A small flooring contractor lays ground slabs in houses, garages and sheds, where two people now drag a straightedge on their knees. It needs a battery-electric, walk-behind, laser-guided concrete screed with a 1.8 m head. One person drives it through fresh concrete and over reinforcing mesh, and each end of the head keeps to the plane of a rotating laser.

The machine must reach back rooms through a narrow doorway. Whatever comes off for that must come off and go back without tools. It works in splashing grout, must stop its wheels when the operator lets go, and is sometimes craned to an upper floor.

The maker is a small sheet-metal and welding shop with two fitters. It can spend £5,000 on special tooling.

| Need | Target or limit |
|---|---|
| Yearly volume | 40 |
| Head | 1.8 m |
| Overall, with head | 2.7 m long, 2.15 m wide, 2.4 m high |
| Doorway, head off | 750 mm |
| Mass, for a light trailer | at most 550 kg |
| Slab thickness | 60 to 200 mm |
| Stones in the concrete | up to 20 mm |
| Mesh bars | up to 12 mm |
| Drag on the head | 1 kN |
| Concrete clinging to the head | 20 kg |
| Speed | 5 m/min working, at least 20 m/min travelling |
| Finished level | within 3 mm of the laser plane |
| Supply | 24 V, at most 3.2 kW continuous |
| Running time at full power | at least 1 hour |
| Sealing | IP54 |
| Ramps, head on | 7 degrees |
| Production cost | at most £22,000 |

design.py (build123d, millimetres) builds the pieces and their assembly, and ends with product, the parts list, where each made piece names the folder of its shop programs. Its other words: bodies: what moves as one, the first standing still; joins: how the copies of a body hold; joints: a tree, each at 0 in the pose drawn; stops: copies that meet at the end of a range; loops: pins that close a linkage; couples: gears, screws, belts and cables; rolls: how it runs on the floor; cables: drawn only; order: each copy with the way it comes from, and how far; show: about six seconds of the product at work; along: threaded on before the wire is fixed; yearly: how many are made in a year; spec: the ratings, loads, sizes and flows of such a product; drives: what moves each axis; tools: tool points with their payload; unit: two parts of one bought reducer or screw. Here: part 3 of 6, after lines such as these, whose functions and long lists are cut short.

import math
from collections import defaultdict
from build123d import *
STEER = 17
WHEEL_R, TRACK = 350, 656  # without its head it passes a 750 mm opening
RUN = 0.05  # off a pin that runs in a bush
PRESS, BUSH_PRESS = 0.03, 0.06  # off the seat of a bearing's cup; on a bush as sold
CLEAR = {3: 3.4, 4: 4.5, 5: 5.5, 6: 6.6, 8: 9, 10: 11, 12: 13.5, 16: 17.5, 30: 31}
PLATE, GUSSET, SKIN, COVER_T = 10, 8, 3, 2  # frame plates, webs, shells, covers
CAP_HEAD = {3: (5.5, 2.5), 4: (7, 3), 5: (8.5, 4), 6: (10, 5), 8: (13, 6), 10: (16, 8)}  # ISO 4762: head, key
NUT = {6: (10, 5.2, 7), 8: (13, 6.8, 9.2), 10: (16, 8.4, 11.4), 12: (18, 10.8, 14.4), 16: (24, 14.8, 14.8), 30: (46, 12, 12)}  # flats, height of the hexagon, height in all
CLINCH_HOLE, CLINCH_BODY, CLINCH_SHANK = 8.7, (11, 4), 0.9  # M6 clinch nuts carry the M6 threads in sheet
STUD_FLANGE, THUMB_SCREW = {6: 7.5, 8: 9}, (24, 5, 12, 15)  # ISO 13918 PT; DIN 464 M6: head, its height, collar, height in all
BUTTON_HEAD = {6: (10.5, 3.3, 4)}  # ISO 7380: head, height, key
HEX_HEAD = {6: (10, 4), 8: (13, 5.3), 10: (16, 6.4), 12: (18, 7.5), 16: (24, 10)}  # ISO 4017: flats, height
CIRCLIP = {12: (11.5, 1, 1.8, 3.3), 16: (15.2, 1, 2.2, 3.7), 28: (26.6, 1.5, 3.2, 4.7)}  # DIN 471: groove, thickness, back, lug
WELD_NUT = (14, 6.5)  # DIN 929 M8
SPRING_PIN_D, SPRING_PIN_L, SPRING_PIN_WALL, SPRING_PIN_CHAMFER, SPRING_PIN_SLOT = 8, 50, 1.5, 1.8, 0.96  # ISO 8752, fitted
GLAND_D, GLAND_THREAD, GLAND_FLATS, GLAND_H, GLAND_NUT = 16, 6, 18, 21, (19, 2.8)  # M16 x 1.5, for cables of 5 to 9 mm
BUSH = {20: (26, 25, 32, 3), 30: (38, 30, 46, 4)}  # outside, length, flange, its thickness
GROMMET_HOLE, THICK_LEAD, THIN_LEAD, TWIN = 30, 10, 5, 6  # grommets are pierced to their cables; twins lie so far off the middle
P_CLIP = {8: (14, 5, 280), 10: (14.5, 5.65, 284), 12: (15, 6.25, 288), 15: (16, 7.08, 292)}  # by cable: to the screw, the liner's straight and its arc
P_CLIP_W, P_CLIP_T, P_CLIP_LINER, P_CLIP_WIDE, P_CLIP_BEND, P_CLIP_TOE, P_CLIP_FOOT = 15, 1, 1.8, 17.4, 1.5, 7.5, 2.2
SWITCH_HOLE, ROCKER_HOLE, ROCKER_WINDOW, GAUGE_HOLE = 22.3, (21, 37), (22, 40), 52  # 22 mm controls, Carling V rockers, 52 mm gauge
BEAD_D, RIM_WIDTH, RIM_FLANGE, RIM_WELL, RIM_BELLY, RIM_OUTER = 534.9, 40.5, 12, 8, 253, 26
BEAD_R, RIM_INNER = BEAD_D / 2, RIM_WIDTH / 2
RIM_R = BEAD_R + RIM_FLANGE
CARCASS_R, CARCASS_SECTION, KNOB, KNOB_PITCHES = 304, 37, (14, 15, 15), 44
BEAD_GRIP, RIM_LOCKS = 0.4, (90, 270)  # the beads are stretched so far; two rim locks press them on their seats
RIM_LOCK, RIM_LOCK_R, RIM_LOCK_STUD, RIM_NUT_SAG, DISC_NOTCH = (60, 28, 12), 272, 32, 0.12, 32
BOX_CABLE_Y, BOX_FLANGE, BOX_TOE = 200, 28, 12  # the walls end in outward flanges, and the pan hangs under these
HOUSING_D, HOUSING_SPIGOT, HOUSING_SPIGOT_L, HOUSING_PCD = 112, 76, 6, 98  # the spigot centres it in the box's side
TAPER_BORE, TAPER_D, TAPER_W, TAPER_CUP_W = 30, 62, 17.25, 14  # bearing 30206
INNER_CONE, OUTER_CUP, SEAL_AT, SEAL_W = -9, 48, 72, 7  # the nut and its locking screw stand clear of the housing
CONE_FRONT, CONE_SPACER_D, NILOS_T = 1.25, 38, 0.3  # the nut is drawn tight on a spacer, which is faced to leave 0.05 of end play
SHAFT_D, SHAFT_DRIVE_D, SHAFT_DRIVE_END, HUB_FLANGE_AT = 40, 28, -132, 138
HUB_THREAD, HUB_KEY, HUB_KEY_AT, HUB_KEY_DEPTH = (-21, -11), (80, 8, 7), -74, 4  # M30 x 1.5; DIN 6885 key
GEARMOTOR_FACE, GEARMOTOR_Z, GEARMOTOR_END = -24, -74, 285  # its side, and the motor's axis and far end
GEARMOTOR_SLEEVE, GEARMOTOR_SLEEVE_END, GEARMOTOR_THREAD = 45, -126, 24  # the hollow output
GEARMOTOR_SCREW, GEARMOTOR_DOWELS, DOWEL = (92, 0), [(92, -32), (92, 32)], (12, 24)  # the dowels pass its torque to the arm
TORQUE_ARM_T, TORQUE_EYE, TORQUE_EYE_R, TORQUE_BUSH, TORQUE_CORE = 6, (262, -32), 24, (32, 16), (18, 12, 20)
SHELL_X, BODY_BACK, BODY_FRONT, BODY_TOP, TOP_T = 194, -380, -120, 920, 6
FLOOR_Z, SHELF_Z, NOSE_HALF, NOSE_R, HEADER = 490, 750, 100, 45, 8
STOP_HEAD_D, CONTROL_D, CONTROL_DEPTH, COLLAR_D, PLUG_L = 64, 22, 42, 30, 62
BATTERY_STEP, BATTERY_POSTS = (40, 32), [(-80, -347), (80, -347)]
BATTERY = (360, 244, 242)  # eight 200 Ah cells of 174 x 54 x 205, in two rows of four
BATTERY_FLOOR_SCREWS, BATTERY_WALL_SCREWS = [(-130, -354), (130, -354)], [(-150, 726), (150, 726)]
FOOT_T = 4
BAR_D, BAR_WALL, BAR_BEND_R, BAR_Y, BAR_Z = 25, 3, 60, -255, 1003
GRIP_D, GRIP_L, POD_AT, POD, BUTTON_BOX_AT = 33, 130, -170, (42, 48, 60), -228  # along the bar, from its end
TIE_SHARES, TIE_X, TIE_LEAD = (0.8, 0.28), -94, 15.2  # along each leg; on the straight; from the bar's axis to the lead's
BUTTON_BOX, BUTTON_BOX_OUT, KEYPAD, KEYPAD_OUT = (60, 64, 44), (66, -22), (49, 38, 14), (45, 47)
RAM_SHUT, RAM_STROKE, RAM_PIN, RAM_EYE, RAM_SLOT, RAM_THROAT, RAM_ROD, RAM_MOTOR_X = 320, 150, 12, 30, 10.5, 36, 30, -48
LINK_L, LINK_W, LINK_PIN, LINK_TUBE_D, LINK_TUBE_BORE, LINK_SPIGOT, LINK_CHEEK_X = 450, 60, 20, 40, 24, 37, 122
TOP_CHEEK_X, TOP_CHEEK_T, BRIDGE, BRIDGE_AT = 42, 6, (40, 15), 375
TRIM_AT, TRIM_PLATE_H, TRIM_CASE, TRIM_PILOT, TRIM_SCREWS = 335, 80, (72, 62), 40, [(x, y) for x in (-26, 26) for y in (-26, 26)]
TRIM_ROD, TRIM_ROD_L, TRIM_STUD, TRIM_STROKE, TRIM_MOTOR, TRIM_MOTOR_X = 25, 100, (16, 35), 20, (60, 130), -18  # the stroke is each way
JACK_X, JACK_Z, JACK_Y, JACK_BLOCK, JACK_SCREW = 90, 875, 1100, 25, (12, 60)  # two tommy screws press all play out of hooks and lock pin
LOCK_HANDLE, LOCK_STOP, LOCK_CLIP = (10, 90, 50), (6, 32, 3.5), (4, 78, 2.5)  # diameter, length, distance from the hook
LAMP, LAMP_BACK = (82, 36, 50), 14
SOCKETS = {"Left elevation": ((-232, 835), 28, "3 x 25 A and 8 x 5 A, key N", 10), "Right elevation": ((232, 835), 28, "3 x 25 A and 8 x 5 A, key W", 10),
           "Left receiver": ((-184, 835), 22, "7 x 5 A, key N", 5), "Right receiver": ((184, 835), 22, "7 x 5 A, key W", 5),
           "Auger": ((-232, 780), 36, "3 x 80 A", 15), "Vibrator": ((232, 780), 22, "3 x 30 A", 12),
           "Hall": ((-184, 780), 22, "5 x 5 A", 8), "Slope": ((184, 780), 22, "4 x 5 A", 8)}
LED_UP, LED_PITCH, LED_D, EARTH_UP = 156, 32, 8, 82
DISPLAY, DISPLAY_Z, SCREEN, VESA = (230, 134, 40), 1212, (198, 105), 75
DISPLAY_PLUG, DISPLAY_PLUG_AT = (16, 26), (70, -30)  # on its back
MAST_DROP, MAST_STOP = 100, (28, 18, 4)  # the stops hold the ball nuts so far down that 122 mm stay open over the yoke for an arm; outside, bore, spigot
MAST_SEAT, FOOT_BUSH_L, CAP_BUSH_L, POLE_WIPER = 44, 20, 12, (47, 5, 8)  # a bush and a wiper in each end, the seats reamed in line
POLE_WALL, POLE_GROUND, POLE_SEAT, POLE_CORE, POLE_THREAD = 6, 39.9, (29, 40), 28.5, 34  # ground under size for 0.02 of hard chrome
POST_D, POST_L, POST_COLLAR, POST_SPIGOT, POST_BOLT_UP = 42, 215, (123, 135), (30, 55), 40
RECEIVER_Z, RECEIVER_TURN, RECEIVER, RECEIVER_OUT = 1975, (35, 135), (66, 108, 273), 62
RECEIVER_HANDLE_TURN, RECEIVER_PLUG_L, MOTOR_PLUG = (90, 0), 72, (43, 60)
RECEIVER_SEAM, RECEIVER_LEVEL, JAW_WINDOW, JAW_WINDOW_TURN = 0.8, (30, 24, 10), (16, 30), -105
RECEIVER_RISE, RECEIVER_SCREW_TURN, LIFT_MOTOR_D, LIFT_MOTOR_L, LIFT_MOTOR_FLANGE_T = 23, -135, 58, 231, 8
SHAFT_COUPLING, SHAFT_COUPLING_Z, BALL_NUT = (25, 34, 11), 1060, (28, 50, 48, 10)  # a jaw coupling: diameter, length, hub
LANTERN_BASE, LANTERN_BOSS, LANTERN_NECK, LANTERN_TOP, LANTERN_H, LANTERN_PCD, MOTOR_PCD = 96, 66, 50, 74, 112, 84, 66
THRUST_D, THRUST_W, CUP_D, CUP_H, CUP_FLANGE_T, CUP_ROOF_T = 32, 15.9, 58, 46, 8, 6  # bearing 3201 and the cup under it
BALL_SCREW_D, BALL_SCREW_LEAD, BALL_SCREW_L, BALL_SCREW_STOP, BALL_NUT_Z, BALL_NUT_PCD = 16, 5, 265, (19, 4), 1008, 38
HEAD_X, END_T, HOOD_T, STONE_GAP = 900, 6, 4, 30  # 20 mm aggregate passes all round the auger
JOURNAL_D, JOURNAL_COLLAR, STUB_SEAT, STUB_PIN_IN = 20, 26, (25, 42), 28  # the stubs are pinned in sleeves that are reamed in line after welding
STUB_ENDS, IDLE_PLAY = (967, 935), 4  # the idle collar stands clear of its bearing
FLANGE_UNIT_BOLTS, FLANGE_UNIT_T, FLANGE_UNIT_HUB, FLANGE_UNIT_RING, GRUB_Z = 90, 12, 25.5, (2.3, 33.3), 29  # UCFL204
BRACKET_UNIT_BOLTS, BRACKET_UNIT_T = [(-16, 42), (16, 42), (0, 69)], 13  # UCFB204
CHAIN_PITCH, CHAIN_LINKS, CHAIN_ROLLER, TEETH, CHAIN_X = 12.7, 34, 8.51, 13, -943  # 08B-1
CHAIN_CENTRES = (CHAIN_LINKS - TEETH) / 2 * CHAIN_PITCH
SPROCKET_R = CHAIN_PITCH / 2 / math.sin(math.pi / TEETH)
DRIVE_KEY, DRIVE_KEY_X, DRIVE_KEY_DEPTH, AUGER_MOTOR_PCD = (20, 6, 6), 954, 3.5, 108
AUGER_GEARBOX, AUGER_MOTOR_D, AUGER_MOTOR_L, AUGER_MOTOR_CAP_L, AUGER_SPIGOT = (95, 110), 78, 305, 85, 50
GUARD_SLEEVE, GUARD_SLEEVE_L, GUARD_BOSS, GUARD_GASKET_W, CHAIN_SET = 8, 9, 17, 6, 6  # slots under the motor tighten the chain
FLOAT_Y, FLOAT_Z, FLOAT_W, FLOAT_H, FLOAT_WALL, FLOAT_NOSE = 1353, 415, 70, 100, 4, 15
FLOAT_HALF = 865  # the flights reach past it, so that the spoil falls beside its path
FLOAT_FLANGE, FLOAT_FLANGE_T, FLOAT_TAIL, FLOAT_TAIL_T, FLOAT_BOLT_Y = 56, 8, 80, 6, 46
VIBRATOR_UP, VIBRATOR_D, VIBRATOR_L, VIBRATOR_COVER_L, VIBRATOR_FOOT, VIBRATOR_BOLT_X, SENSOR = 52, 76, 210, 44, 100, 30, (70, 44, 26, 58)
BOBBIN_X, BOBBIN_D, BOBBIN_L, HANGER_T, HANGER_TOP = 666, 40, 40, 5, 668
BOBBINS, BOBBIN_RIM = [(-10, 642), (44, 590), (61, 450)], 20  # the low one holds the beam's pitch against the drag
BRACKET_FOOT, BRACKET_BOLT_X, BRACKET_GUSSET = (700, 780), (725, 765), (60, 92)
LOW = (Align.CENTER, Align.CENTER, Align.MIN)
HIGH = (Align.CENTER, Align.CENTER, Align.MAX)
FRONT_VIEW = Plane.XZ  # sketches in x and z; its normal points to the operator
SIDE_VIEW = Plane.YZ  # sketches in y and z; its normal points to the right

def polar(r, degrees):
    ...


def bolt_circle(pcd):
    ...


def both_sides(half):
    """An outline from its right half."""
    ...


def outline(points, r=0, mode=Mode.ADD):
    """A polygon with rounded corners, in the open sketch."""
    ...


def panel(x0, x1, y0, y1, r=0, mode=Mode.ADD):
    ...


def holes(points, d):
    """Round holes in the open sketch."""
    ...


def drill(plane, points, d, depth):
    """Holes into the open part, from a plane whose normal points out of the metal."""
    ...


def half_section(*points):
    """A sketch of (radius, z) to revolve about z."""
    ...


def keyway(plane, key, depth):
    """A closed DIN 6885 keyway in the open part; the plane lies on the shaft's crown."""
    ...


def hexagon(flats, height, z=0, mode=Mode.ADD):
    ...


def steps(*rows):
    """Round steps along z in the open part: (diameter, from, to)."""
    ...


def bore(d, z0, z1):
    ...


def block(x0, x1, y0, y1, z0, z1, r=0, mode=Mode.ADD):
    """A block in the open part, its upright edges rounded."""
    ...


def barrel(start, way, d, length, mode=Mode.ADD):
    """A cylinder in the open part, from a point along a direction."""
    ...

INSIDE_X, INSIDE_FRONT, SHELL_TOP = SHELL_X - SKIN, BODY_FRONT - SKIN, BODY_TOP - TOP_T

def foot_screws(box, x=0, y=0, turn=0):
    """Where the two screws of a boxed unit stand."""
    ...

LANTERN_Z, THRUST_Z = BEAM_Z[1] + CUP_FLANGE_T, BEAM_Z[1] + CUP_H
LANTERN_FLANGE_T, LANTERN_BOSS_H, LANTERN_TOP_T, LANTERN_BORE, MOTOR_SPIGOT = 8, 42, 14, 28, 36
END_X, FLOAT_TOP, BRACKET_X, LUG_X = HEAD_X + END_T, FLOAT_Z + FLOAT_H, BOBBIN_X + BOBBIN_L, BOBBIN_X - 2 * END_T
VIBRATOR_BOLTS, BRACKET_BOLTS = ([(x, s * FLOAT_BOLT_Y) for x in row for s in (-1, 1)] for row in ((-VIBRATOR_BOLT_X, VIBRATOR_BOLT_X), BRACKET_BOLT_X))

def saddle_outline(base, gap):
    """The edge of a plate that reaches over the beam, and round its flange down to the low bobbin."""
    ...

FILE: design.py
def make_beam_bracket():
    base = FLOAT_TOP + HANGER_T
    with BuildPart() as bracket:
        with BuildSketch():
            outline([*saddle_outline(base, 4), (-FLOAT_BOLT_Y, base)], 3)
            holes(BOBBINS, CLEAR[8])
        extrude(amount=HANGER_T)
    return bracket.part


def make_bracket_foot():
    with BuildPart() as foot:
        with BuildSketch():
            panel(*BRACKET_FOOT, -FLOAT_FLANGE, FLOAT_FLANGE, 4)
            holes(BRACKET_BOLTS, CLEAR[8])
        extrude(amount=HANGER_T)
    return foot.part


def make_beam_gusset():
    toe, height = BRACKET_GUSSET
    with BuildPart() as gusset:
        with BuildSketch():
            outline([(10, 0), (toe, 0), (toe, 10), (8, height), (0, height), (0, 10)])
        extrude(amount=HANGER_T / 2, both=True)
    return gusset.part


FLOAT_BOX = [(FLOAT_NOSE - FLOAT_W / 2, 0), (FLOAT_W / 2, 0), (FLOAT_W / 2, FLOAT_H), (-FLOAT_W / 2, FLOAT_H), (-FLOAT_W / 2, FLOAT_NOSE)]


def make_vibrating_beam():
    web, under = FLOAT_W / 2, FLOAT_H - FLOAT_FLANGE_T
    flanges = both_sides([(web, under), (FLOAT_FLANGE, under), (FLOAT_FLANGE, FLOAT_H)])
    with BuildPart() as beam:
        with BuildSketch(SIDE_VIEW):
            outline([FLOAT_BOX[0], (FLOAT_TAIL, 0), (FLOAT_TAIL, FLOAT_TAIL_T), (web, FLOAT_TAIL_T), *flanges, FLOAT_BOX[-1]], 2)
            with BuildSketch(mode=Mode.SUBTRACT) as cell:
                outline(FLOAT_BOX)
                offset(amount=-FLOAT_WALL, kind=Kind.INTERSECTION)
                fillet(cell.vertices(), 4)
        extrude(amount=FLOAT_HALF - SKIN, both=True)
        drill(Plane.XY.offset(FLOAT_H), VIBRATOR_BOLTS + [(s * x, y) for s in (-1, 1) for x, y in BRACKET_BOLTS], CLEAR[8], FLOAT_FLANGE_T)
    return beam.part


def make_beam_cap():
    with BuildPart() as cap:
        with BuildSketch():
            outline(FLOAT_BOX, 2)
        extrude(amount=SKIN)
    return cap.part


# ---------------------------------------------------------------- bought: fasteners, bearings and seals
def make_cap_screw(d, length):
    head, key = CAP_HEAD[d]
    with BuildPart() as screw:
        steps((d, -length, 0), (head, 0, d))
        chamfer(screw.edges().sort_by(Axis.Z)[-1], d / 10)
        hexagon(key, 0.55 * d, 0.45 * d, Mode.SUBTRACT)
    return screw.part


def make_button_screw(d, length):
    head, height, key = BUTTON_HEAD[d]
    with BuildPart() as screw:
        with BuildSketch(Plane.XZ):
            with BuildLine():
                Polyline((0.2 * head, height), (0, height), (0, -length), (d / 2, -length), (d / 2, 0), (head / 2, 0), (head / 2, 0.15 * height))
                RadiusArc((head / 2, 0.15 * height), (0.2 * head, height), -head / 2)
            make_face()
        revolve(axis=Axis.Z)
        hexagon(key, 0.65 * height, 0.35 * height, Mode.SUBTRACT)
    return screw.part


def make_bolt(d, length):
    with BuildPart() as bolt:
        steps((d, -length, 0))
        hexagon(*HEX_HEAD[d])
    return bolt.part


def make_set_screw(d, length):
    with BuildPart() as screw:
        revolve(half_section((0, -length), (0.4 * d, -length), (d / 2, d / 10 - length), (d / 2, 0), (0, 0)), Axis.Z)
        hexagon(d / 2, -0.4 * d, mode=Mode.SUBTRACT)
    return screw.part


def make_nut(d):
    flats, height, overall = NUT[d]
    with BuildPart() as nut:
        hexagon(flats, height)
        steps((0.9 * flats, 0, overall))
        bore(d, 0, overall)
    return nut.part


def make_ring(outside, inside, height):
    """Spacers, washers and bearing rings."""
    with BuildPart() as ring:
        steps((outside, 0, height))
        bore(inside, 0, height)
    return ring.part


def make_slotted_nut(outside, d, height):
    with BuildPart() as nut:
        add(make_ring(outside, d, height))
        with PolarLocations(outside / 2, 4):
            Box(outside / 12, outside / 9, height, align=LOW, mode=Mode.SUBTRACT)
    return nut.part


def make_clinch_nut():
    body, height = CLINCH_BODY
    with BuildPart() as nut:
        steps((CLINCH_HOLE, -CLINCH_SHANK, 0), (body, 0, height))
        bore(6, -CLINCH_SHANK, height)
    return nut.part


def make_weld_nut():
    with BuildPart() as nut:
        hexagon(*WELD_NUT)
        bore(8, 0, WELD_NUT[1])
    return nut.part


def make_weld_stud(d, length):
    with BuildPart() as stud:
        steps((STUD_FLANGE[d], 0, 1), (d, 1, length))
    return stud.part


def make_dowel(d, length):
    with BuildPart() as dowel:
        steps((d, 0, length))
        chamfer(dowel.edges().filter_by(GeomType.CIRCLE), d / 10)
    return dowel.part


def make_spring_pin():
    with BuildPart() as pin:
        with Locations((0, 0, -SPRING_PIN_L / 2)):
            Cylinder(SPRING_PIN_D / 2, SPRING_PIN_L)
            chamfer(pin.edges().filter_by(GeomType.CIRCLE), SPRING_PIN_CHAMFER, 0.5 * SPRING_PIN_WALL)
            Cylinder(SPRING_PIN_D / 2 - SPRING_PIN_WALL, SPRING_PIN_L, mode=Mode.SUBTRACT)
        with Locations((0, -SPRING_PIN_D / 2, -SPRING_PIN_L / 2)):
            Box(SPRING_PIN_SLOT, SPRING_PIN_D, SPRING_PIN_L, mode=Mode.SUBTRACT)
    return pin.part


def make_thumb_screw(length, collar):
    head, height, neck, overall = THUMB_SCREW
    top = overall if collar else height
    with BuildPart() as screw:
        steps((6, -length, 0), (neck, 0, top), (head, top - height, top))
        chamfer(screw.edges().sort_by(Axis.Z)[-1], 0.8)
    return screw.part


def make_tommy_screw():
    d, length = JACK_SCREW
    with BuildPart() as screw:  # DIN 6304
        steps((8, -length, 10 - length), (d, 10 - length, 0), (20, 0, 20))
        barrel((-50, 0, 10), (1, 0, 0), 10, 100)
    return screw.part


def make_r_clip():
    wire, length, _ = LOCK_CLIP
    grip, loop, bend, y = (LINK_PIN + wire) / 2 + 0.05, 2.4 * wire, 2 * wire, 3.2 * wire
    x = math.sqrt((grip + bend) ** 2 - y**2)  # the bends before and behind the pin have their centres at (-x, y) and (x, y)
    back = -x - math.sqrt((bend + loop) ** 2 - (y - loop) ** 2)
    f, g, tip = loop / (loop + bend), grip / (grip + bend), length + back - loop - wire / 2
    with BuildPart() as clip:
        with BuildLine() as path:
            Line((tip, 0), (back, 0))
            arc = TangentArc((back, 0), (back + f * (-x - back), loop + f * (y - loop)), tangent=(-1, 0))
            for end in ((-g * x, g * y), (g * x, g * y), (x + 0.77 * bend, y - 0.64 * bend)):
                arc = TangentArc(arc @ 1, end, tangent=arc % 1)
        with BuildSketch(Plane((tip, 0, 0), z_dir=(-1, 0, 0))):
            Circle(wire / 2)
        sweep(path=path.line)
    return clip.part


RING_T, RING_NECK, RING_BARREL, RING_SLEEVE = 0.8, 11, (4, 4.8), (4.9, 10.5)  # crimp ring terminal M6


def make_ring_terminal():
    d, length = RING_BARREL
    with BuildPart() as terminal:
        with BuildSketch():
            Circle(6)
            panel(0, RING_NECK - 0.2, -0.425 * d, 0.425 * d)
            holes([(0, 0)], 6.4)
        extrude(amount=RING_T)
        with BuildSketch(SIDE_VIEW.offset(RING_NECK - 0.8)), Locations((0, d / 2)):
            Circle(d / 2)
            Circle(d / 2 - RING_T, mode=Mode.SUBTRACT)
        extrude(amount=length)
    return terminal.part


def make_ring_terminal_sleeve():
    (d, length), wire = RING_SLEEVE, RING_BARREL[0] / 2
    with BuildPart() as sleeve:
        barrel((RING_NECK, 0, wire), (1, 0, 0), d, length)
        fillet(sleeve.edges().sort_by(Axis.X)[-1], 0.2)
        barrel((RING_NECK, 0, wire), (1, 0, 0), 2 * wire + 0.06, length, Mode.SUBTRACT)
    return sleeve.part


def clip_height(d):
    """From a P-clip's foot to its cable."""
    return d / 2 + P_CLIP_LINER + P_CLIP_T


def make_clip_band(d):
    screw, height, half = P_CLIP[d][0], clip_height(d), P_CLIP_T / 2
    loop, bend, upper, end = height - half, P_CLIP_BEND + half, P_CLIP_FOOT - half, screw + P_CLIP_TOE
    fall = math.degrees(math.asin((height - upper - bend) / (loop + bend)))
    knee = polar(loop + bend, fall)[0]
    with BuildPart() as band:
        with BuildLine(Plane.XZ) as path:
            Line((end, half), (0, half))
            CenterArc((0, height), loop, -90, -270 - fall)
            CenterArc((knee, upper + bend), bend, 180 - fall, 90 + fall)
            Line((knee, upper), (end, upper))
        with BuildSketch(Plane((end, 0, half), x_dir=(0, 1, 0), z_dir=(-1, 0, 0))):
            Rectangle(P_CLIP_W, P_CLIP_T)
        sweep(path=path.line)
        drill(Plane.XY.offset(P_CLIP_FOOT + 1), [(screw, 0)], 6.4, P_CLIP_FOOT + 2)
        fillet(band.edges().filter_by(Axis.Z).group_by(Axis.X)[-1], 0.4 * P_CLIP_W)
    return band.part


def make_clip_liner(d):
    _, run, arc = P_CLIP[d]
    with BuildPart() as liner:
        with BuildSketch(SIDE_VIEW) as channel:  # it grips the band's edges
            panel(-P_CLIP_WIDE / 2, P_CLIP_WIDE / 2, -0.8, P_CLIP_T + P_CLIP_LINER)
            panel(-P_CLIP_W / 2 - 0.05, P_CLIP_W / 2 + 0.05, -0.05, P_CLIP_T + 0.05, mode=Mode.SUBTRACT)
            panel(2 - P_CLIP_W / 2, P_CLIP_W / 2 - 2, -1.1, 0.1, mode=Mode.SUBTRACT)
        extrude(channel.sketch, run)
        revolve(channel.sketch, Axis((0, 0, clip_height(d)), (0, 1, 0)), arc)
        split(bisect_by=Plane.XY)
    return liner.part


def make_circlip(d):
    groove, t, back, lug = CIRCLIP[d]
    r = groove / 2
    with BuildPart() as ring:
        with BuildSketch():
            with Locations((0, 0.2 * back)):
                Circle(r + 0.8 * back)
            Rectangle(3 * lug, r + lug, align=(Align.CENTER, Align.MAX))
            Circle(r + lug, mode=Mode.INTERSECT)
            Circle(r, mode=Mode.SUBTRACT)
            Rectangle(0.8 * lug, 2 * r, align=(Align.CENTER, Align.MAX), mode=Mode.SUBTRACT)
            holes([(s * 0.95 * lug, -r - 0.3 * lug) for s in (-1, 1)], lug / 2)
        extrude(amount=t)
    return ring.part


def make_bush(d):
    outside, length, flange, t = BUSH[d]
    with BuildPart() as bush:
        steps((outside + BUSH_PRESS, t - length, 0), (flange, 0, t))
        bore(d, t - length, t)
    return bush.part


def make_key(size):
    with BuildPart() as key:
        with BuildSketch():
            SlotOverall(*size[:2])
        extrude(amount=size[2])
    return key.part


def make_bearing_cup():
    with BuildPart() as cup:
        revolve(half_section((24.8, 0), (TAPER_D / 2 - 1, 0), (TAPER_D / 2, 1), (TAPER_D / 2, TAPER_CUP_W), (28.2, TAPER_CUP_W)), Axis.Z)
    return cup.part


def make_bearing_cone():
    r = TAPER_BORE / 2
    with BuildPart() as cone:  # with its rollers and cage as one ring
        revolve(half_section((r, CONE_FRONT), (19, CONE_FRONT), (19, 2.5), (25.35, 2.5), (28.1, TAPER_CUP_W - 0.2), (22.5, TAPER_CUP_W + 1), (22.5, TAPER_W), (r + 1, TAPER_W), (r, TAPER_W - 1)), Axis.Z)
    return cone.part


def make_hub_seal():
    lip, r = SHAFT_D / 2, TAPER_D / 2
    with BuildPart() as seal:
        revolve(half_section((r, 0), (r, SEAL_W), (lip, SEAL_W), (lip, SEAL_W - 0.6), (lip + 1.2, SEAL_W - 2), (lip, 1.6), (lip, 1), (lip + 3, 0.5),
                             (lip + 3, SEAL_W - 2), (r - 2, SEAL_W - 2), (r - 2, 0)), Axis.Z)
    return seal.part


def make_nilos_ring():
    """Clamped behind the cone; its lip runs on the cup."""
    inside, lip, reach = TAPER_BORE / 2 + 0.05, 29.8, TAPER_W - TAPER_CUP_W - 0.05
    with BuildPart() as ring:
        revolve(half_section((inside, -NILOS_T), (lip, -NILOS_T), (lip, reach), (lip - NILOS_T, reach), (lip - NILOS_T, 0), (inside, 0)), Axis.Z)
    return ring.part


def make_pole_wiper():
    (d, depth, height), lip = POLE_WIPER, POLE_GROUND / 2
    with BuildPart() as wiper:
        revolve(half_section((lip + 0.5, 0), (d / 2, 0), (d / 2, depth), (lip + 2, depth), (lip + 0.8, height), (lip, height), (lip, height - 1), (lip + 0.5, depth)), Axis.Z)
    return wiper.part


def make_gland(cable):
    """Body, seal and dome nut as one solid"""
    with BuildPart() as gland:
        steps((GLAND_D, -GLAND_THREAD, 0), (GLAND_FLATS - 1, 0, GLAND_H))
        fillet(gland.edges().sort_by(Axis.Z)[-1], 3.5)
        hexagon(GLAND_FLATS, 5)
        hexagon(GLAND_FLATS, 7.5, 6)
        bore(cable, -GLAND_THREAD, GLAND_H)
    return gland.part


def make_gland_nut():
    with BuildPart() as nut:
        hexagon(*GLAND_NUT)
        bore(GLAND_D, 0, GLAND_NUT[1])
    return nut.part


def make_grommet(t, cable=0, twin=False, hole=GROMMET_HOLE):
    r = hole / 2
    with BuildPart() as grommet:
        revolve(half_section((0, 2.5), (r + 2.5, 2.5), (r + 3.5, 0), (r, 0), (r, -t), (r + 0.8, -t), (r - 0.5, -t - 4), (0, -t - 4)), Axis.Z)
        if cable:
            drill(Plane.XY.offset(2.5), [(-TWIN, 0), (TWIN, 0)] if twin else [(0, 0)], cable, t + 6.5)
        else:
            bore(hole - 6, -t - 4, 1)
    return grommet.part


def make_tube_plug(inside):
    with BuildPart() as plug:
        steps((inside + 7, 0, 2), (inside + 0.4, -7, 0))
        chamfer(plug.edges().sort_by(Axis.Z)[0], 1)
    return plug.part


def make_sleeve():
    with BuildPart() as sleeve:
        steps((GUARD_SLEEVE, 0, GUARD_SLEEVE_L), (GUARD_SLEEVE + 4, GUARD_SLEEVE_L, GUARD_SLEEVE_L + 1))
        bore(6.2, 0, GUARD_SLEEVE_L + 1)
    return sleeve.part


def make_bobbin():
    with BuildPart() as bobbin:
        steps((BOBBIN_D, 0, BOBBIN_L))
        bore(8, 0, 12)
        bore(8, BOBBIN_L - 12, BOBBIN_L)
    return bobbin.part


def bearing_hub():
    """In the open part: the boss of a bearing unit, grooved for a cap."""
    steps((60, 0, FLANGE_UNIT_HUB - 5), (58.8, FLANGE_UNIT_HUB - 5, FLANGE_UNIT_HUB - 3), (60, FLANGE_UNIT_HUB - 3, FLANGE_UNIT_HUB))
    bore(28.4, 0, FLANGE_UNIT_HUB)


def make_flange_unit():
    ears = [(s * FLANGE_UNIT_BOLTS / 2, 0) for s in (-1, 1)]
    with BuildPart() as housing:
        with BuildSketch():
            outline([(-49, -10.5), (-10, -28), (10, -28), (49, -10.5), (49, 10.5), (10, 28), (-10, 28), (-49, 10.5)])
            with Locations(*ears):
                Circle(11.5)
            holes(ears, 12)
        extrude(amount=FLANGE_UNIT_T)
        bearing_hub()
    return housing.part


def make_bracket_unit():
    with BuildPart() as housing:
        with BuildSketch():
            outline(both_sides([(26, 0), (26, 52), (8, 79)]), 6)
            holes(BRACKET_UNIT_BOLTS, 9.5)
        extrude(amount=BRACKET_UNIT_T)
        bearing_hub()
    return housing.part


def make_flange_unit_insert():
    with BuildPart() as ring:
        steps((28.2, *FLANGE_UNIT_RING))
        bore(JOURNAL_D, *FLANGE_UNIT_RING)
        barrel((0, 0, GRUB_Z), (0, 1, 0), 6, JOURNAL_D, Mode.SUBTRACT)
    return ring.part


def make_bearing_cap():
    with BuildPart() as cap:
        seat = FLANGE_UNIT_HUB
        revolve(half_section((30.2, seat - 4.9), (31.5, seat - 4.9), (31.5, 39), (27.5, 43), (0, 43), (0, 40), (26, 40), (26, seat), (30.1, seat), (30.1, seat - 3.1), (29.5, seat - 3.1)), Axis.Z)
    return cap.part


# ---------------------------------------------------------------- bought: drives
def make_tyre():
    """Carcass and foam insert as one solid"""
    ledge = RIM_R + 0.5
    shoulder = math.sqrt(CARCASS_SECTION**2 - (CARCASS_R - ledge) ** 2)
    tip, bead, (length, width, height) = WHEEL_R - CARCASS_R - 0.1, BEAD_R - BEAD_GRIP, RIM_LOCK
    with BuildPart() as tyre:
        with BuildSketch(Plane.XZ):
            with BuildLine():
                Polyline((ledge, shoulder), (ledge, RIM_INNER), (bead, RIM_INNER), (bead, -RIM_INNER), (ledge, -RIM_INNER), (ledge, -shoulder))
                crown = [polar(CARCASS_SECTION, lean) for lean in range(-100, 101, 25)]
                Spline((ledge, -shoulder), *[(CARCASS_R + r, z) for r, z in crown], (ledge, shoulder))
            make_face()
        revolve(axis=Axis.Z)
        rows = [(k + half, lean) for k in range(KNOB_PITCHES) for half, leans in ((0.25, (-62, 0, 62)), (0.75, (-28, 28))) for lean in leans]
        with Locations(*[Rot(0, 0, 360 * k / KNOB_PITCHES) * Pos(CARCASS_R, 0, 0) * Rot(0, lean, 0) * Pos(tip - KNOB[0] / 2, 0, 0) for k, lean in rows]):
            Box(*KNOB)
        for angle in RIM_LOCKS:  # the rim locks lie on the beads' toes
            with Locations(Plane((*polar(RIM_LOCK_R + BEAD_GRIP, angle), 0), x_dir=(*polar(1, angle + 90), 0), z_dir=(*polar(1, angle), 0))):
                Box(length + 1, width + 1, height, align=LOW, mode=Mode.SUBTRACT)
                Cylinder(CLEAR[8] / 2, RIM_WELL, align=HIGH, mode=Mode.SUBTRACT)
    return tyre.part


def make_rim_lock():
    with BuildPart() as lock:
        Box(*RIM_LOCK, align=HIGH)
        steps((8, 0, RIM_LOCK_STUD))
    return lock.part


def make_wheel_gearmotor():
    face, z, (pad, _) = GEARMOTOR_FACE, GEARMOTOR_Z, GEARMOTOR_SCREW
    with BuildPart() as case:
        steps((HOUSING_D, face, 2 * z - face))
        block(20, 110, -46, 46, z - 46, z + 46, 8)
        block(pad - 14, pad + 14, -44, 44, z, face, 6)
        barrel((110, 0, z), (1, 0, 0), 90, 130)
        barrel((240, 0, z), (1, 0, 0), 80, GEARMOTOR_END - 240)  # brake and encoder
        block(BOX_CABLE_Y - 14, BOX_CABLE_Y + 14, -14, 14, z - 56, z - 40, 4)  # plug
        with BuildSketch(SIDE_VIEW.offset(GEARMOTOR_END)), Locations((0, z)):  # a quarter turn releases the brake
            RegularPolygon(6.5, 6, major_radius=False)
        extrude(amount=8)
        bore(GEARMOTOR_SLEEVE + 0.2, face, 2 * z - face)
        drill(Plane.XY.offset(face), [GEARMOTOR_SCREW], 8, GEARMOTOR_THREAD)
        drill(Plane.XY.offset(face), GEARMOTOR_DOWELS, DOWEL[0], DOWEL[1] - TORQUE_ARM_T)
    return case.part


def make_wheel_gearmotor_output():
    face, end = HUB_THREAD[0], GEARMOTOR_SLEEVE_END
    with BuildPart() as sleeve:
        steps((GEARMOTOR_SLEEVE, face, end))
        bore(SHAFT_DRIVE_D, face, end)
        block(0, SHAFT_DRIVE_D / 2 + 3.3, -HUB_KEY[1] / 2, HUB_KEY[1] / 2, end, face, mode=Mode.SUBTRACT)
    return sleeve.part


def ram_fork(way):
    """A clevis about the origin, in the open part; its root lies along z or against it."""
    with BuildSketch(Plane.XZ) as cheek:
        Circle(RAM_EYE / 2)
        panel(-RAM_EYE / 2, RAM_EYE / 2, *sorted((0, way * (RAM_THROAT + 6))))
        holes([(0, 0)], RAM_PIN)
    extrude(cheek.sketch, RAM_EYE / 2, both=True)
    Box(RAM_EYE, RAM_SLOT, 2 * RAM_THROAT, mode=Mode.SUBTRACT)


def make_actuator():
    gearbox, mouth = RAM_THROAT + 60, RAM_SHUT - RAM_THROAT - 8
    with BuildPart() as case:
        ram_fork(1)
        block(RAM_MOTOR_X - 30, 28, -30, 30, RAM_THROAT, gearbox, 22)
        steps((44, gearbox, mouth))
        barrel((RAM_MOTOR_X, 0, gearbox), (0, 0, 1), 56, 135)
        bore(RAM_ROD + 0.2, RAM_THROAT + 10, mouth)
        with BuildSketch(Plane.XY.offset(gearbox + 135)), Locations((RAM_MOTOR_X, 0)):  # a 6 mm key winds it by hand
            RegularPolygon(3, 6, major_radius=False)
        extrude(amount=-8, mode=Mode.SUBTRACT)
    return case.part


def make_actuator_rod():
    with BuildPart() as rod:
        ram_fork(-1)
        steps((RAM_ROD - 0.02, -RAM_THROAT - 6, RAM_THROAT + 12 - RAM_SHUT))
    return rod.part


def make_pitch_actuator():
    """Its flange is z = 0."""
    (side, length), (d, height), tail = TRIM_CASE, TRIM_MOTOR, BRIDGE_AT - TRIM_AT - TRIM_ROD_L - TRIM_STROKE - 2
    with BuildPart() as case:
        block(-side / 2, side / 2, -side / 2, side / 2, -length, 0, 6)
        steps((TRIM_PILOT, tail - 4, PLATE))
        barrel((TRIM_MOTOR_X, side / 2, -length / 2), (0, 1, 0), d, height)  # the motor, with its driver
        bore(TRIM_ROD + 0.2, tail, PLATE)
        drill(Plane.XY, TRIM_SCREWS, 8, 18)
    return case.part


def make_pitch_actuator_rod():
    with BuildPart() as rod:
        steps((TRIM_ROD, -TRIM_ROD_L, 0), (TRIM_STUD[0], 0, TRIM_STUD[1]))
    return rod.part


def make_elevation_motor():
    with BuildPart() as motor:
        steps((MOTOR_SPIGOT - RUN, -3, 0), (LANTERN_TOP, 0, LIFT_MOTOR_FLANGE_T), (LIFT_MOTOR_D, LIFT_MOTOR_FLANGE_T, 26), (LIFT_MOTOR_D - 3, 26, 30),
              (LIFT_MOTOR_D, 30, 44), (LIFT_MOTOR_D - 3, 44, 47), (LIFT_MOTOR_D, 47, LIFT_MOTOR_L))
        chamfer(motor.edges().sort_by(Axis.Z)[-1], 4)
        barrel((0, 0, MOTOR_PLUG[1]), (0, 1, 0), 16, MOTOR_PLUG[0])
        drill(Plane.XY.offset(LIFT_MOTOR_FLANGE_T), bolt_circle(MOTOR_PCD), CLEAR[4], LIFT_MOTOR_FLANGE_T)
        bore(8.2, -3, 20)
    return motor.part


def make_elevation_motor_shaft():
    with BuildPart() as shaft:
        steps((8, SHAFT_COUPLING_Z + SHAFT_COUPLING[1] - SHAFT_COUPLING[2] - LANTERN_Z - LANTERN_H, 20))
    return shaft.part


JAW_ANGLE, SPIDER_CORE = 60, 12


def coupling_sectors(angle, count, turn=0):
    """In the open sketch: jaws or a spider's arms."""
    d = SHAFT_COUPLING[0]
    with PolarLocations(0, count, turn):
        outline([(0, 0), polar(d, -angle / 2), polar(d, angle / 2)])
    Circle(d / 2, mode=Mode.INTERSECT)


def make_coupling_hub(shaft):
    d, length, hub = SHAFT_COUPLING
    with BuildPart() as half:
        steps((d, 0, hub))
        with BuildSketch(Plane.XY.offset(hub)):
            coupling_sectors(JAW_ANGLE, 2)
            Circle(SPIDER_CORE / 2, mode=Mode.SUBTRACT)
        extrude(amount=length - 2 * hub - 1)
        bore(shaft, 0, hub)
        block(-0.5, 0.5, 0, d, 0, hub, mode=Mode.SUBTRACT)  # the slit, and the recess of its screw
        barrel((4, d / 3, hub / 2), (1, 0, 0), 5.8, d, Mode.SUBTRACT)
    return half.part


def make_coupling_spider():
    _, length, hub = SHAFT_COUPLING
    with BuildPart() as spider:
        with BuildSketch(Plane.XY.offset(hub)):
            coupling_sectors(90 - JAW_ANGLE, 4, 45)
            Circle(SPIDER_CORE / 2)
        extrude(amount=length - 2 * hub)
        bore(SPIDER_CORE - 4, 0, length)
    return spider.part


def make_ball_screw():
    stop, t = BALL_SCREW_STOP
    with BuildPart() as screw:
        steps((stop, -BALL_SCREW_L - t, -BALL_SCREW_L), (BALL_SCREW_D, -BALL_SCREW_L, 0), (12, 0, THRUST_W + 10), (10, THRUST_W + 10, SHAFT_COUPLING_Z + SHAFT_COUPLING[2] - 0.5 - THRUST_Z))
    return screw.part


def make_ball_nut():
    d, length, flange, t = BALL_NUT
    with BuildPart() as nut:
        steps((d, t - length, 0), (flange, 0, t))
        bore(BALL_SCREW_D + 0.2, t - length, t)
        drill(Plane.XY.offset(t), bolt_circle(BALL_NUT_PCD), CLEAR[5], t)
    return nut.part


def make_auger_gearmotor():
    (side, length), cap = AUGER_GEARBOX, AUGER_MOTOR_CAP_L - AUGER_MOTOR_L
    with BuildPart() as case:
        block(-side / 2, side / 2, -side / 2, side / 2, -length, 0, 14)
        steps((AUGER_SPIGOT, 0, END_T - 1), (AUGER_MOTOR_D, -length, cap + 12), (AUGER_MOTOR_D - 6, cap + 12, cap))
        bore(JOURNAL_D + 0.2, -40, END_T)
        drill(Plane.XY, bolt_circle(AUGER_MOTOR_PCD), 8, 16)
    return case.part


def make_auger_motor_cap():
    end = -AUGER_MOTOR_L
    with BuildPart() as cap:  # over the Hall sensors
        steps((AUGER_MOTOR_D, end, end + AUGER_MOTOR_CAP_L))
        chamfer(cap.edges().sort_by(Axis.Z)[0], 5)
    return cap.part


def make_auger_motor_shaft():
    with BuildPart() as shaft:
        steps((JOURNAL_D - 0.02, -40, STUB_ENDS[0] - HEAD_X))
        keyway(Plane((JOURNAL_D / 2, 0, DRIVE_KEY_X - HEAD_X), x_dir=(0, 0, 1), z_dir=(1, 0, 0)), DRIVE_KEY, DRIVE_KEY_DEPTH)
    return shaft.part


VIBRATOR_TOP = VIBRATOR_UP + VIBRATOR_D / 2 + 16
SPROCKET_T, SPROCKET_HUB, SPROCKET_L, SPROCKET_SCREW_Z = 7.2, 37, 28, 14


def make_sprocket():
    seat = CHAIN_ROLLER / 2 + 0.1
    with BuildPart() as sprocket:
        with BuildSketch():
            Circle(SPROCKET_R + 2.5)
            with PolarLocations(SPROCKET_R, TEETH):
                Circle(seat, mode=Mode.SUBTRACT)
                outline([(-2.2, -3.7), (3, -5.6), (3, 5.6), (-2.2, 3.7)], mode=Mode.SUBTRACT)
        extrude(amount=SPROCKET_T / 2, both=True)
        steps((SPROCKET_HUB, 0, SPROCKET_L - SPROCKET_T / 2))
        bore(JOURNAL_D, -SPROCKET_T, SPROCKET_L)
        block(0, JOURNAL_D / 2 + 2.8, -DRIVE_KEY[1] / 2, DRIVE_KEY[1] / 2, -SPROCKET_T, SPROCKET_L, mode=Mode.SUBTRACT)
        barrel((0, 0, SPROCKET_SCREW_Z), (0, 1, 0), 6, SPROCKET_HUB, Mode.SUBTRACT)
    return sprocket.part

def chain_pin(k):
    """The chain's pins, clockwise from the top of the sprocket at the origin."""
    run, lap = CHAIN_CENTRES / CHAIN_PITCH, CHAIN_LINKS / 2
    s = k % lap
    pin = Vector(s * CHAIN_PITCH, SPROCKET_R) if s < run else Vector(CHAIN_CENTRES, 0) + polar(SPROCKET_R, 90 - (s - run) * 360 / TEETH)
    return pin if k < lap else Vector(CHAIN_CENTRES, 0) - pin


def make_chain():
    """All its links as one solid"""
    pins = [chain_pin(k) for k in range(CHAIN_LINKS)]
    links = [Location((a + b) / 2, math.degrees(math.atan2(b.Y - a.Y, b.X - a.X))) for a, b in zip(pins, pins[1:] + pins[:1])]
    with BuildPart() as chain:
        for row, inside in ((links[::2], 3.9), (links[1::2], 5.7)):
            with BuildSketch(Plane.XY.offset(inside), Plane.XY.offset(-inside - 1.6)), Locations(*row):
                SlotCenterToCenter(CHAIN_PITCH, 11.8)
            extrude(amount=1.6)
        with Locations(*pins):
            Cylinder(CHAIN_ROLLER / 2, 7.8)
            Cylinder(2.2, 17)
    return chain.part


def make_vibrator():
    half = VIBRATOR_L / 2 - VIBRATOR_COVER_L
    with BuildPart() as case:
        block(-VIBRATOR_FOOT / 2, VIBRATOR_FOOT / 2, -FLOAT_FLANGE, FLOAT_FLANGE, 0, PLATE, 6)
        block(-40, 40, -22, 22, PLATE, VIBRATOR_UP)
        barrel((-half, 0, VIBRATOR_UP), (1, 0, 0), VIBRATOR_D, 2 * half)
        block(-22, 22, -20, 20, VIBRATOR_UP, VIBRATOR_TOP, 5)  # terminal box
        barrel((-half, 0, VIBRATOR_UP), (1, 0, 0), 15.1, 2 * half, Mode.SUBTRACT)
        drill(Plane.XY.offset(PLATE), VIBRATOR_BOLTS, CLEAR[8], PLATE)
    return case.part


def make_vibrator_cover():
    end = VIBRATOR_L / 2
    with BuildPart() as cover:
        steps((VIBRATOR_D, end - VIBRATOR_COVER_L, end))
        chamfer(cover.edges().sort_by(Axis.Z)[-1], 3)
        bore(VIBRATOR_D - 6, end - VIBRATOR_COVER_L, end - 4)
    return cover.part


def make_vibrator_rotor():
    half = VIBRATOR_L / 2 - 8
    with BuildPart() as rotor:
        steps((15, -half, half))
        with BuildSketch(Plane.XY.offset(-half), Plane.XY.offset(half - 35.8)):  # eccentric weights
            Circle(VIBRATOR_D / 2 - 5)
            panel(-VIBRATOR_D, VIBRATOR_D, 0, VIBRATOR_D, mode=Mode.SUBTRACT)
            Circle(12)
        extrude(amount=35.8)
    return rotor.part


# ---------------------------------------------------------------- bought: electrics and controls
BATTERY_Z = FLOOR_Z + PLATE
BATTERY_POST_Z = BATTERY_Z + BATTERY[2] - BATTERY_STEP[1]


def make_battery():
    (width, depth, height), back = BATTERY, INSIDE_FRONT - BATTERY[1]
    with BuildPart() as battery:
        block(-width / 2, width / 2, back, INSIDE_FRONT, BATTERY_Z, BATTERY_Z + height, 8)
        block(-120, 120, back, back + BATTERY_STEP[0], BATTERY_POST_Z, BATTERY_Z + height, mode=Mode.SUBTRACT)
        for post in BATTERY_POSTS:
            barrel((*post, BATTERY_POST_Z), (0, 0, 1), 20, 14)
        for x, y in BATTERY_FLOOR_SCREWS:
            barrel((x, y, BATTERY_Z), (0, 0, 1), 8, 16, Mode.SUBTRACT)
        for x, z in BATTERY_WALL_SCREWS:
            barrel((x, INSIDE_FRONT, z), (0, -1, 0), 8, 16, Mode.SUBTRACT)
    return battery.part


def make_boxed_unit(size, fins=0):
    length, width, height, _ = size
    with BuildPart() as unit:
        block(-length / 2, length / 2, -width / 2, width / 2, 0, FOOT_T, 4)
        block(12 - length / 2, length / 2 - 12, -width / 2, width / 2, FOOT_T, height, 3)
        if fins:
            with Locations((0, 0, height)), GridLocations(0, (width - 30) / fins, 1, fins):
                Box(length - 44, 4, 8, align=HIGH, mode=Mode.SUBTRACT)
        drill(Plane.XY.offset(FOOT_T), foot_screws(size), CLEAR[4], FOOT_T)
    return unit.part


def control_body(collar_h, d=CONTROL_D):
    """A panel control in the open part; the panel's face is z = 0."""
    steps((d + COLLAR_D - CONTROL_D, 0, collar_h), (d, -16, 0), (d - 3, -CONTROL_DEPTH, -16))


def make_stop_switch():
    with BuildPart() as switch:
        control_body(14)
    return switch.part


def make_stop_head():
    with BuildPart() as head:
        steps((STOP_HEAD_D - 24, 14, 20), (STOP_HEAD_D, 20, 36))
        fillet(head.edges().sort_by(Axis.Z)[-1], 10)
    return head.part


def make_key_switch():
    with BuildPart() as switch:
        control_body(9)
        steps((18, 9, 14))
        with BuildSketch(SIDE_VIEW):  # the key
            outline(both_sides([(4, 12), (4, 19), (12, 23), (12, 38), (5, 43)]), 1.5)
        extrude(amount=2, both=True)
    return switch.part


def make_socket(name):
    shell = SOCKETS[name][1]
    with BuildPart() as socket:
        control_body(3, shell)
        steps((shell - 2, 3, 16))
    return socket.part


def make_charge_inlet():
    with BuildPart() as inlet:
        control_body(3)
        steps((27, 3, 18))  # its sealing cap
    return inlet.part


def plug_length(name):
    return PLUG_L + SOCKETS[name][1] - CONTROL_D


def make_plug(name):
    (_, shell, _, cable), end = SOCKETS[name], plug_length(name)
    with BuildPart() as plug:
        steps((shell + 6, 4, 22), (shell + 1, 22, end - 14), (cable + 5, end - 14, end))
        bore(shell - 2, 4, 16)
    return plug.part


def make_gauge():
    with BuildPart() as gauge:
        steps((GAUGE_HOLE + 8, 0, 5), (GAUGE_HOLE - 0.2, -CONTROL_DEPTH, 0))
        chamfer(gauge.edges().sort_by(Axis.Z)[-1], 2)
        block(-20, 20, -11, 11, 4, 5, 2, Mode.SUBTRACT)  # display window
    return gauge.part


def make_rocker(lenses=()):
    (w, h), barb = (v / 2 - 0.15 for v in ROCKER_HOLE), -2 * COVER_T - 0.1
    with BuildPart() as rocker:
        block(-w - 2, w + 2, -h - 5, h + 5, 0, 3, 3)
        with BuildSketch(SIDE_VIEW):
            outline([(-h - 2, 3), (h + 2, 3), (h, 15), (0, 9), (-h, 8)], 1.5)
            outline(both_sides([(h, 0), (h, barb), (h + 0.75, barb), (h, barb - 8), (h, -32)]))
            for s in (-1, 1):  # the snap arms spring into these slots
                panel(*sorted((s * (h - 1.2), s * (h - 3))), barb - 12, -0.5, mode=Mode.SUBTRACT)
        extrude(amount=w, both=True)
        for y, top in lenses:
            barrel((0, y, 3), (0, 0, 1), 8, top - 3)
    return rocker.part


def make_led():
    with BuildPart() as led:
        steps((LED_D + 2, 0, 3), (LED_D, -18, 0))
        fillet(led.edges().sort_by(Axis.Z)[-1], 2.5)
    return led.part


def make_aerial():
    with BuildPart() as aerial:
        steps((6, -TOP_T, 0), (13, 0, 10), (8, 10, 64))
        fillet(aerial.edges().sort_by(Axis.Z)[-1], 3)
    return aerial.part


def make_display():
    (w, h, depth), (sw, sh) = DISPLAY, SCREEN
    with BuildPart() as display:
        block(-w / 2, w / 2, -h / 2, h / 2, 0, depth, 8)
        block(-sw / 2 - 1.5, sw / 2 + 1.5, -sh / 2 - 1.5, sh / 2 + 1.5, depth - 2, depth, mode=Mode.SUBTRACT)
        with GridLocations(VESA, VESA, 2, 2):
            Cylinder(2, 10, align=LOW, mode=Mode.SUBTRACT)
        barrel((*DISPLAY_PLUG_AT, 0), (0, 0, -1), *DISPLAY_PLUG)
    return display.part


def make_screen():
    with BuildPart() as glass, Locations((0, 0, DISPLAY[2] - 2)):
        Box(*SCREEN, 1.5, align=LOW)
    return glass.part


def make_lamp():
    (w, depth, h), back = LAMP, -LAMP_BACK
    with BuildPart() as lamp:
        block(-20, 20, back - 10, 12, 0, SKIN, 4)
        with BuildSketch(FRONT_VIEW.offset(-back)):
            panel(-w / 2, w / 2, SKIN, h + SKIN, 8)
        extrude(amount=depth)
        with BuildSketch(FRONT_VIEW.offset(depth - back)):
            panel(7 - w / 2, w / 2 - 7, 11, 35, 5)
        extrude(amount=-5, mode=Mode.SUBTRACT)
        add(make_lamp_lens(), mode=Mode.SUBTRACT)  # its rim lies behind the bezel
        bore(CLEAR[6], 0, SKIN)
    return lamp.part


def make_lamp_lens():
    (w, depth, _), seat = LAMP, FRONT_VIEW.offset(LAMP[1] + LAMP_BACK - 5)
    with BuildPart() as lens:
        with BuildSketch(seat):
            panel(5 - w / 2, w / 2 - 5, 9, 37, 5)
        extrude(amount=2)
        with Locations(*[seat.location * Pos(x, 23) for x in (-21, 0, 21)]):
            Cone(9.5, 5, 5, align=LOW)
    return lens.part


def make_grip():
    with BuildPart() as grip:
        steps((GRIP_D, 3 - GRIP_L, 3))
        fillet(grip.edges().sort_by(Axis.Z)[-1], 3)
        bore(BAR_D - 0.7, 3 - GRIP_L, 0)  # stretched over the bar
    return grip.part


def make_cable_tie():
    with BuildPart() as tie:
        with BuildSketch():
            for band, mode in ((1.2, Mode.ADD), (0, Mode.SUBTRACT)):
                Circle(BAR_D / 2 + band, mode=mode)
                SlotCenterPoint((0, -TIE_LEAD / 2), (0, -TIE_LEAD), 5.4 + 2 * band, mode=mode)
            panel(-2.5, 2.5, -TIE_LEAD - 7, -TIE_LEAD - 3.2)  # its head
        extrude(amount=1.8, both=True)
    return tie.part


def make_switch_pod():
    w, h, length = (v / 2 for v in POD)
    with BuildPart() as pod:
        block(-w, w, -h, h, POD_AT - length, POD_AT + length, 7)
        block(-9, 9, -h - 18, -h, POD_AT - 10, POD_AT + length - 4, 2)  # the lever's pivot
        bore(BAR_D, POD_AT - length, POD_AT + length)
    return pod.part


def make_drive_lever():
    y = -POD[1] / 2 - 18
    with BuildPart() as lever:
        with BuildSketch(SIDE_VIEW):
            outline([(y, POD_AT - 8), (y, POD_AT + 26), (y - 14, -95), (y - 38, -45), (y - 58, -14), (y - 66, -20), (y - 48, -54), (y - 27, -102), (y - 14, POD_AT)], 3)
        extrude(amount=7, both=True)
    return lever.part


def make_presence_lever():
    (w, h, length), root = (v / 2 for v in POD), POD_AT + POD[2] / 2
    with BuildPart() as lever:
        block(-w, w, -6, h + 6, root, root + 12, 6)
        block(6 - w, w - 6, -6, GRIP_D / 2 + 1, root, root + 12, mode=Mode.SUBTRACT)
        with BuildSketch(SIDE_VIEW):
            outline([(h - 4, root + 6), (h + 6, root + 6), (h + 22, -80), (h + 40, -30), (h + 48, 22), (h + 31, 27), (h + 24, -28), (h + 9, -76)], 4)
        extrude(amount=13, both=True)
        with BuildSketch(Plane.XZ):  # the paddle's round tip
            with Locations((0, 13)):
                Rectangle(30, 30, align=(Align.CENTER, Align.MIN))
                Circle(13.5, mode=Mode.SUBTRACT)
        extrude(amount=-100, mode=Mode.SUBTRACT)
    return lever.part


def make_thumb_rocker():
    w, h, _ = (v / 2 for v in POD)
    with BuildPart() as rocker:
        with BuildSketch(SIDE_VIEW):
            outline([(h, POD_AT - 12), (h + 8, POD_AT - 8), (h + 14, POD_AT + 20), (h, POD_AT + 26)], 2)
        extrude(amount=w - 2, both=True)
    return rocker.part


def make_button_box():
    (w, h, depth), (x, y), face = BUTTON_BOX, BUTTON_BOX_OUT, BUTTON_BOX_AT + BUTTON_BOX[2] / 2
    with BuildPart() as box:
        block(x - w / 2, x + w / 2, y - h / 2, y + h / 2, face - depth, face, 7)
        steps((BAR_D + 10, BUTTON_BOX_AT - 10, BUTTON_BOX_AT + 10))
        block(0, x, -8, 4, BUTTON_BOX_AT - 10, BUTTON_BOX_AT + 10)
        barrel((KEYPAD_OUT[0] + 6, y, BUTTON_BOX_AT), (0, 1, 0), 8, KEYPAD_OUT[1] - KEYPAD[1] / 2 - y)  # the keypad's stalk
        barrel((x, y + 3, face), (0, 0, 1), 22, 3)
        barrel((x + 8, y + 23, face), (0, 0, 1), 12, 14)
        barrel((x + w / 2, y + 5, face - 14), (1, 0, 0), 15, 7)
        for s in (-1, 1):  # the lid's screws
            barrel((x + s * 22, y - s * 24, face), (0, 0, -1), 6, 3, Mode.SUBTRACT)
        bore(BAR_D, face - depth, face)
    return box.part


def make_keypad():
    (w, h, depth), (x, y) = KEYPAD, KEYPAD_OUT
    with BuildPart() as keypad:
        block(x - w / 2, x + w / 2, y - h / 2, y + h / 2, BUTTON_BOX_AT - depth / 2, BUTTON_BOX_AT + depth / 2, 5)
        for dx, dy, d in ((-11, -7, 16), (12, -7, 12), (13, 11, 9), (-6, 11, 9)):
            barrel((x + dx, y + dy, BUTTON_BOX_AT), (0, 0, 1), d, depth / 2 + 2)
    return keypad.part


RECEIVER_FOOT = RECEIVER_RISE - RECEIVER[2] / 2
RECEIVER_WINDOWS = [(RECEIVER_OUT + sx * (RECEIVER[0] / 2 - 11), sy * (RECEIVER[1] / 2 - 12)) for sx in (-1, 1) for sy in (-1, 1)]
WINDOW_D, WINDOW_L, CLAMP_SCREW_OUT, CLAMP_SCREW_SEAT = 26, 246, 33, 16


def on_clamp_screw(x):
    """A point on the axis of a receiver's clamp screw, from the slit."""
    return tuple(Vector(x, -CLAMP_SCREW_OUT, 0).rotate(Axis.Z, RECEIVER_SCREW_TURN))


def make_receiver_window():
    with BuildPart() as window:
        Cylinder(WINDOW_D / 2, WINDOW_L)
        fillet(window.edges().filter_by(GeomType.CIRCLE), WINDOW_D / 2 - 3)
    return window.part


def make_receiver():
    (depth, width, height), jaw = RECEIVER, POST_D / 2 + 22
    back, front, top = RECEIVER_OUT - depth / 2, RECEIVER_OUT + depth / 2, RECEIVER_FOOT + height
    with BuildPart() as receiver:
        block(back, front, -width / 2, width / 2, RECEIVER_FOOT, top, 16)
        fillet(receiver.faces().sort_by(Axis.Z)[-1].edges(), 5)
        with Locations(*[(x, y, RECEIVER_RISE) for x, y in RECEIVER_WINDOWS]):
            add(make_receiver_window(), mode=Mode.SUBTRACT)
        for s in (-1, 1):
            block(RECEIVER_OUT - 12, RECEIVER_OUT + 12, s * 36 - 6, s * 36 + 6, RECEIVER_FOOT - 16, RECEIVER_FOOT, 3)  # guards of the plug
            for k in range(4):  # the case's screws
                barrel((RECEIVER_OUT, s * width / 2, RECEIVER_FOOT + 24 + 75 * k), (0, -s, 0), 8, 4, Mode.SUBTRACT)
        with BuildSketch(SIDE_VIEW.offset(RECEIVER_OUT - RECEIVER_SEAM / 2)):  # the seam between the case's halves
            panel(-width, width, RECEIVER_FOOT, top + 1)
            panel(RECEIVER_SEAM - width / 2, width / 2 - RECEIVER_SEAM, RECEIVER_FOOT - 5, top - RECEIVER_SEAM, 4, Mode.SUBTRACT)
        extrude(amount=RECEIVER_SEAM, mode=Mode.SUBTRACT)
        barrel((back + 8, 0, top), (0, 0, -1), 7, 3, Mode.SUBTRACT)  # the screw of its cap
        block(0, back, -27, 27, -42, 42)
        block(back - RECEIVER_LEVEL[2] + 3, back + 3, -RECEIVER_LEVEL[0] / 2, RECEIVER_LEVEL[0] / 2, 42, 42 + RECEIVER_LEVEL[1], 2)  # a boss over the clamp
        revolve(half_section((0, -45), (jaw - 16, -45), (jaw - 3, -22), (jaw, 0), (jaw - 3, 22), (jaw - 16, 45), (0, 45)), Axis.Z)
        bore(POST_D, -45, 45)
        with Locations(Rot(0, 0, JAW_WINDOW_TURN)):
            Box(jaw, *JAW_WINDOW, align=(Align.MIN, Align.CENTER, Align.CENTER), mode=Mode.SUBTRACT)
        with Locations(Rot(0, 0, RECEIVER_SCREW_TURN)):  # the slit between the jaws
            Box(8, jaw, 90, align=(Align.CENTER, Align.MAX, Align.CENTER), mode=Mode.SUBTRACT)
        for start, way, d in ((0, -1, 8), (0, 1, CLEAR[8]), (CLAMP_SCREW_SEAT, 1, 15)):  # thread, clearance, spot face
            barrel(on_clamp_screw(start), (*polar(way, RECEIVER_SCREW_TURN), 0), d, jaw, Mode.SUBTRACT)
    return receiver.part


def make_receiver_screw():
    with BuildPart() as screw:
        barrel((-30, 0, 0), (1, 0, 0), 8, 105)
        barrel((CLAMP_SCREW_SEAT, 0, 0), (1, 0, 0), 14, 22)
        barrel((72, 0, -27), (0, 0, 1), 14, 54)
    return screw.part


def make_receiver_plug():
    with BuildPart() as plug:
        steps((24, -38, 0), (18, -RECEIVER_PLUG_L, -38))
    return plug.part


# ---------------------------------------------------------------- where each copy stands, and the order of work
PLACES, BODIES, JOINS = defaultdict(list), defaultdict(list), []
SIDES = {-1: "left", 1: "right"}
UP, DOWN, RIGHT, LEFT, AHEAD, BEHIND = (0, 0, 1), (0, 0, -1), (1, 0, 0), (-1, 0, 0), (0, 1, 0), (0, -1, 0)
HERE, OVER, MIRRORED, EYE = Location(), Rot(180, 0, 0), Rot(0, 180, 0), Rot(-90, 0, 0)
REAR = Rot(0, 0, STEER)
AT_STOP, HUNG = Pos(0, 0, -MAST_DROP), {"left mast", "right mast", "head", "auger", "auger motor", "vibrator"}


def across(x):
    """For a piece drawn in y and z, which grows to the right."""
    return SIDE_VIEW.offset(x).location


def upright(s, x, t):
    """For a plate drawn in y and z, on one side, whose inner face is x from the middle."""
    return across(s * (x + t / 2) - t / 2)


def facing(y):
    """For a piece drawn in x and z, which grows towards the operator."""
    return FRONT_VIEW.offset(-y).location


def aimed(origin, z, x=None):
    return Plane(origin, x_dir=x, z_dir=z).location


def behind(y):
    """For what stands on a face that looks away from the operator; x is reversed."""
    return aimed((0, y, 0), AHEAD, LEFT)


def inward(x, y, z):
    """For what stands on the inside of a side wall."""
    return aimed((x, y, z), (-x, 0, 0), AHEAD)


def point(frame, p=(0, 0, 0)):
    return [round(v, 4) for v in (frame * Pos(*p)).position]


def heading(frame, way=UP):
    return tuple(round(v, 6) for v in (frame * Pos(*way)).position - frame.position)
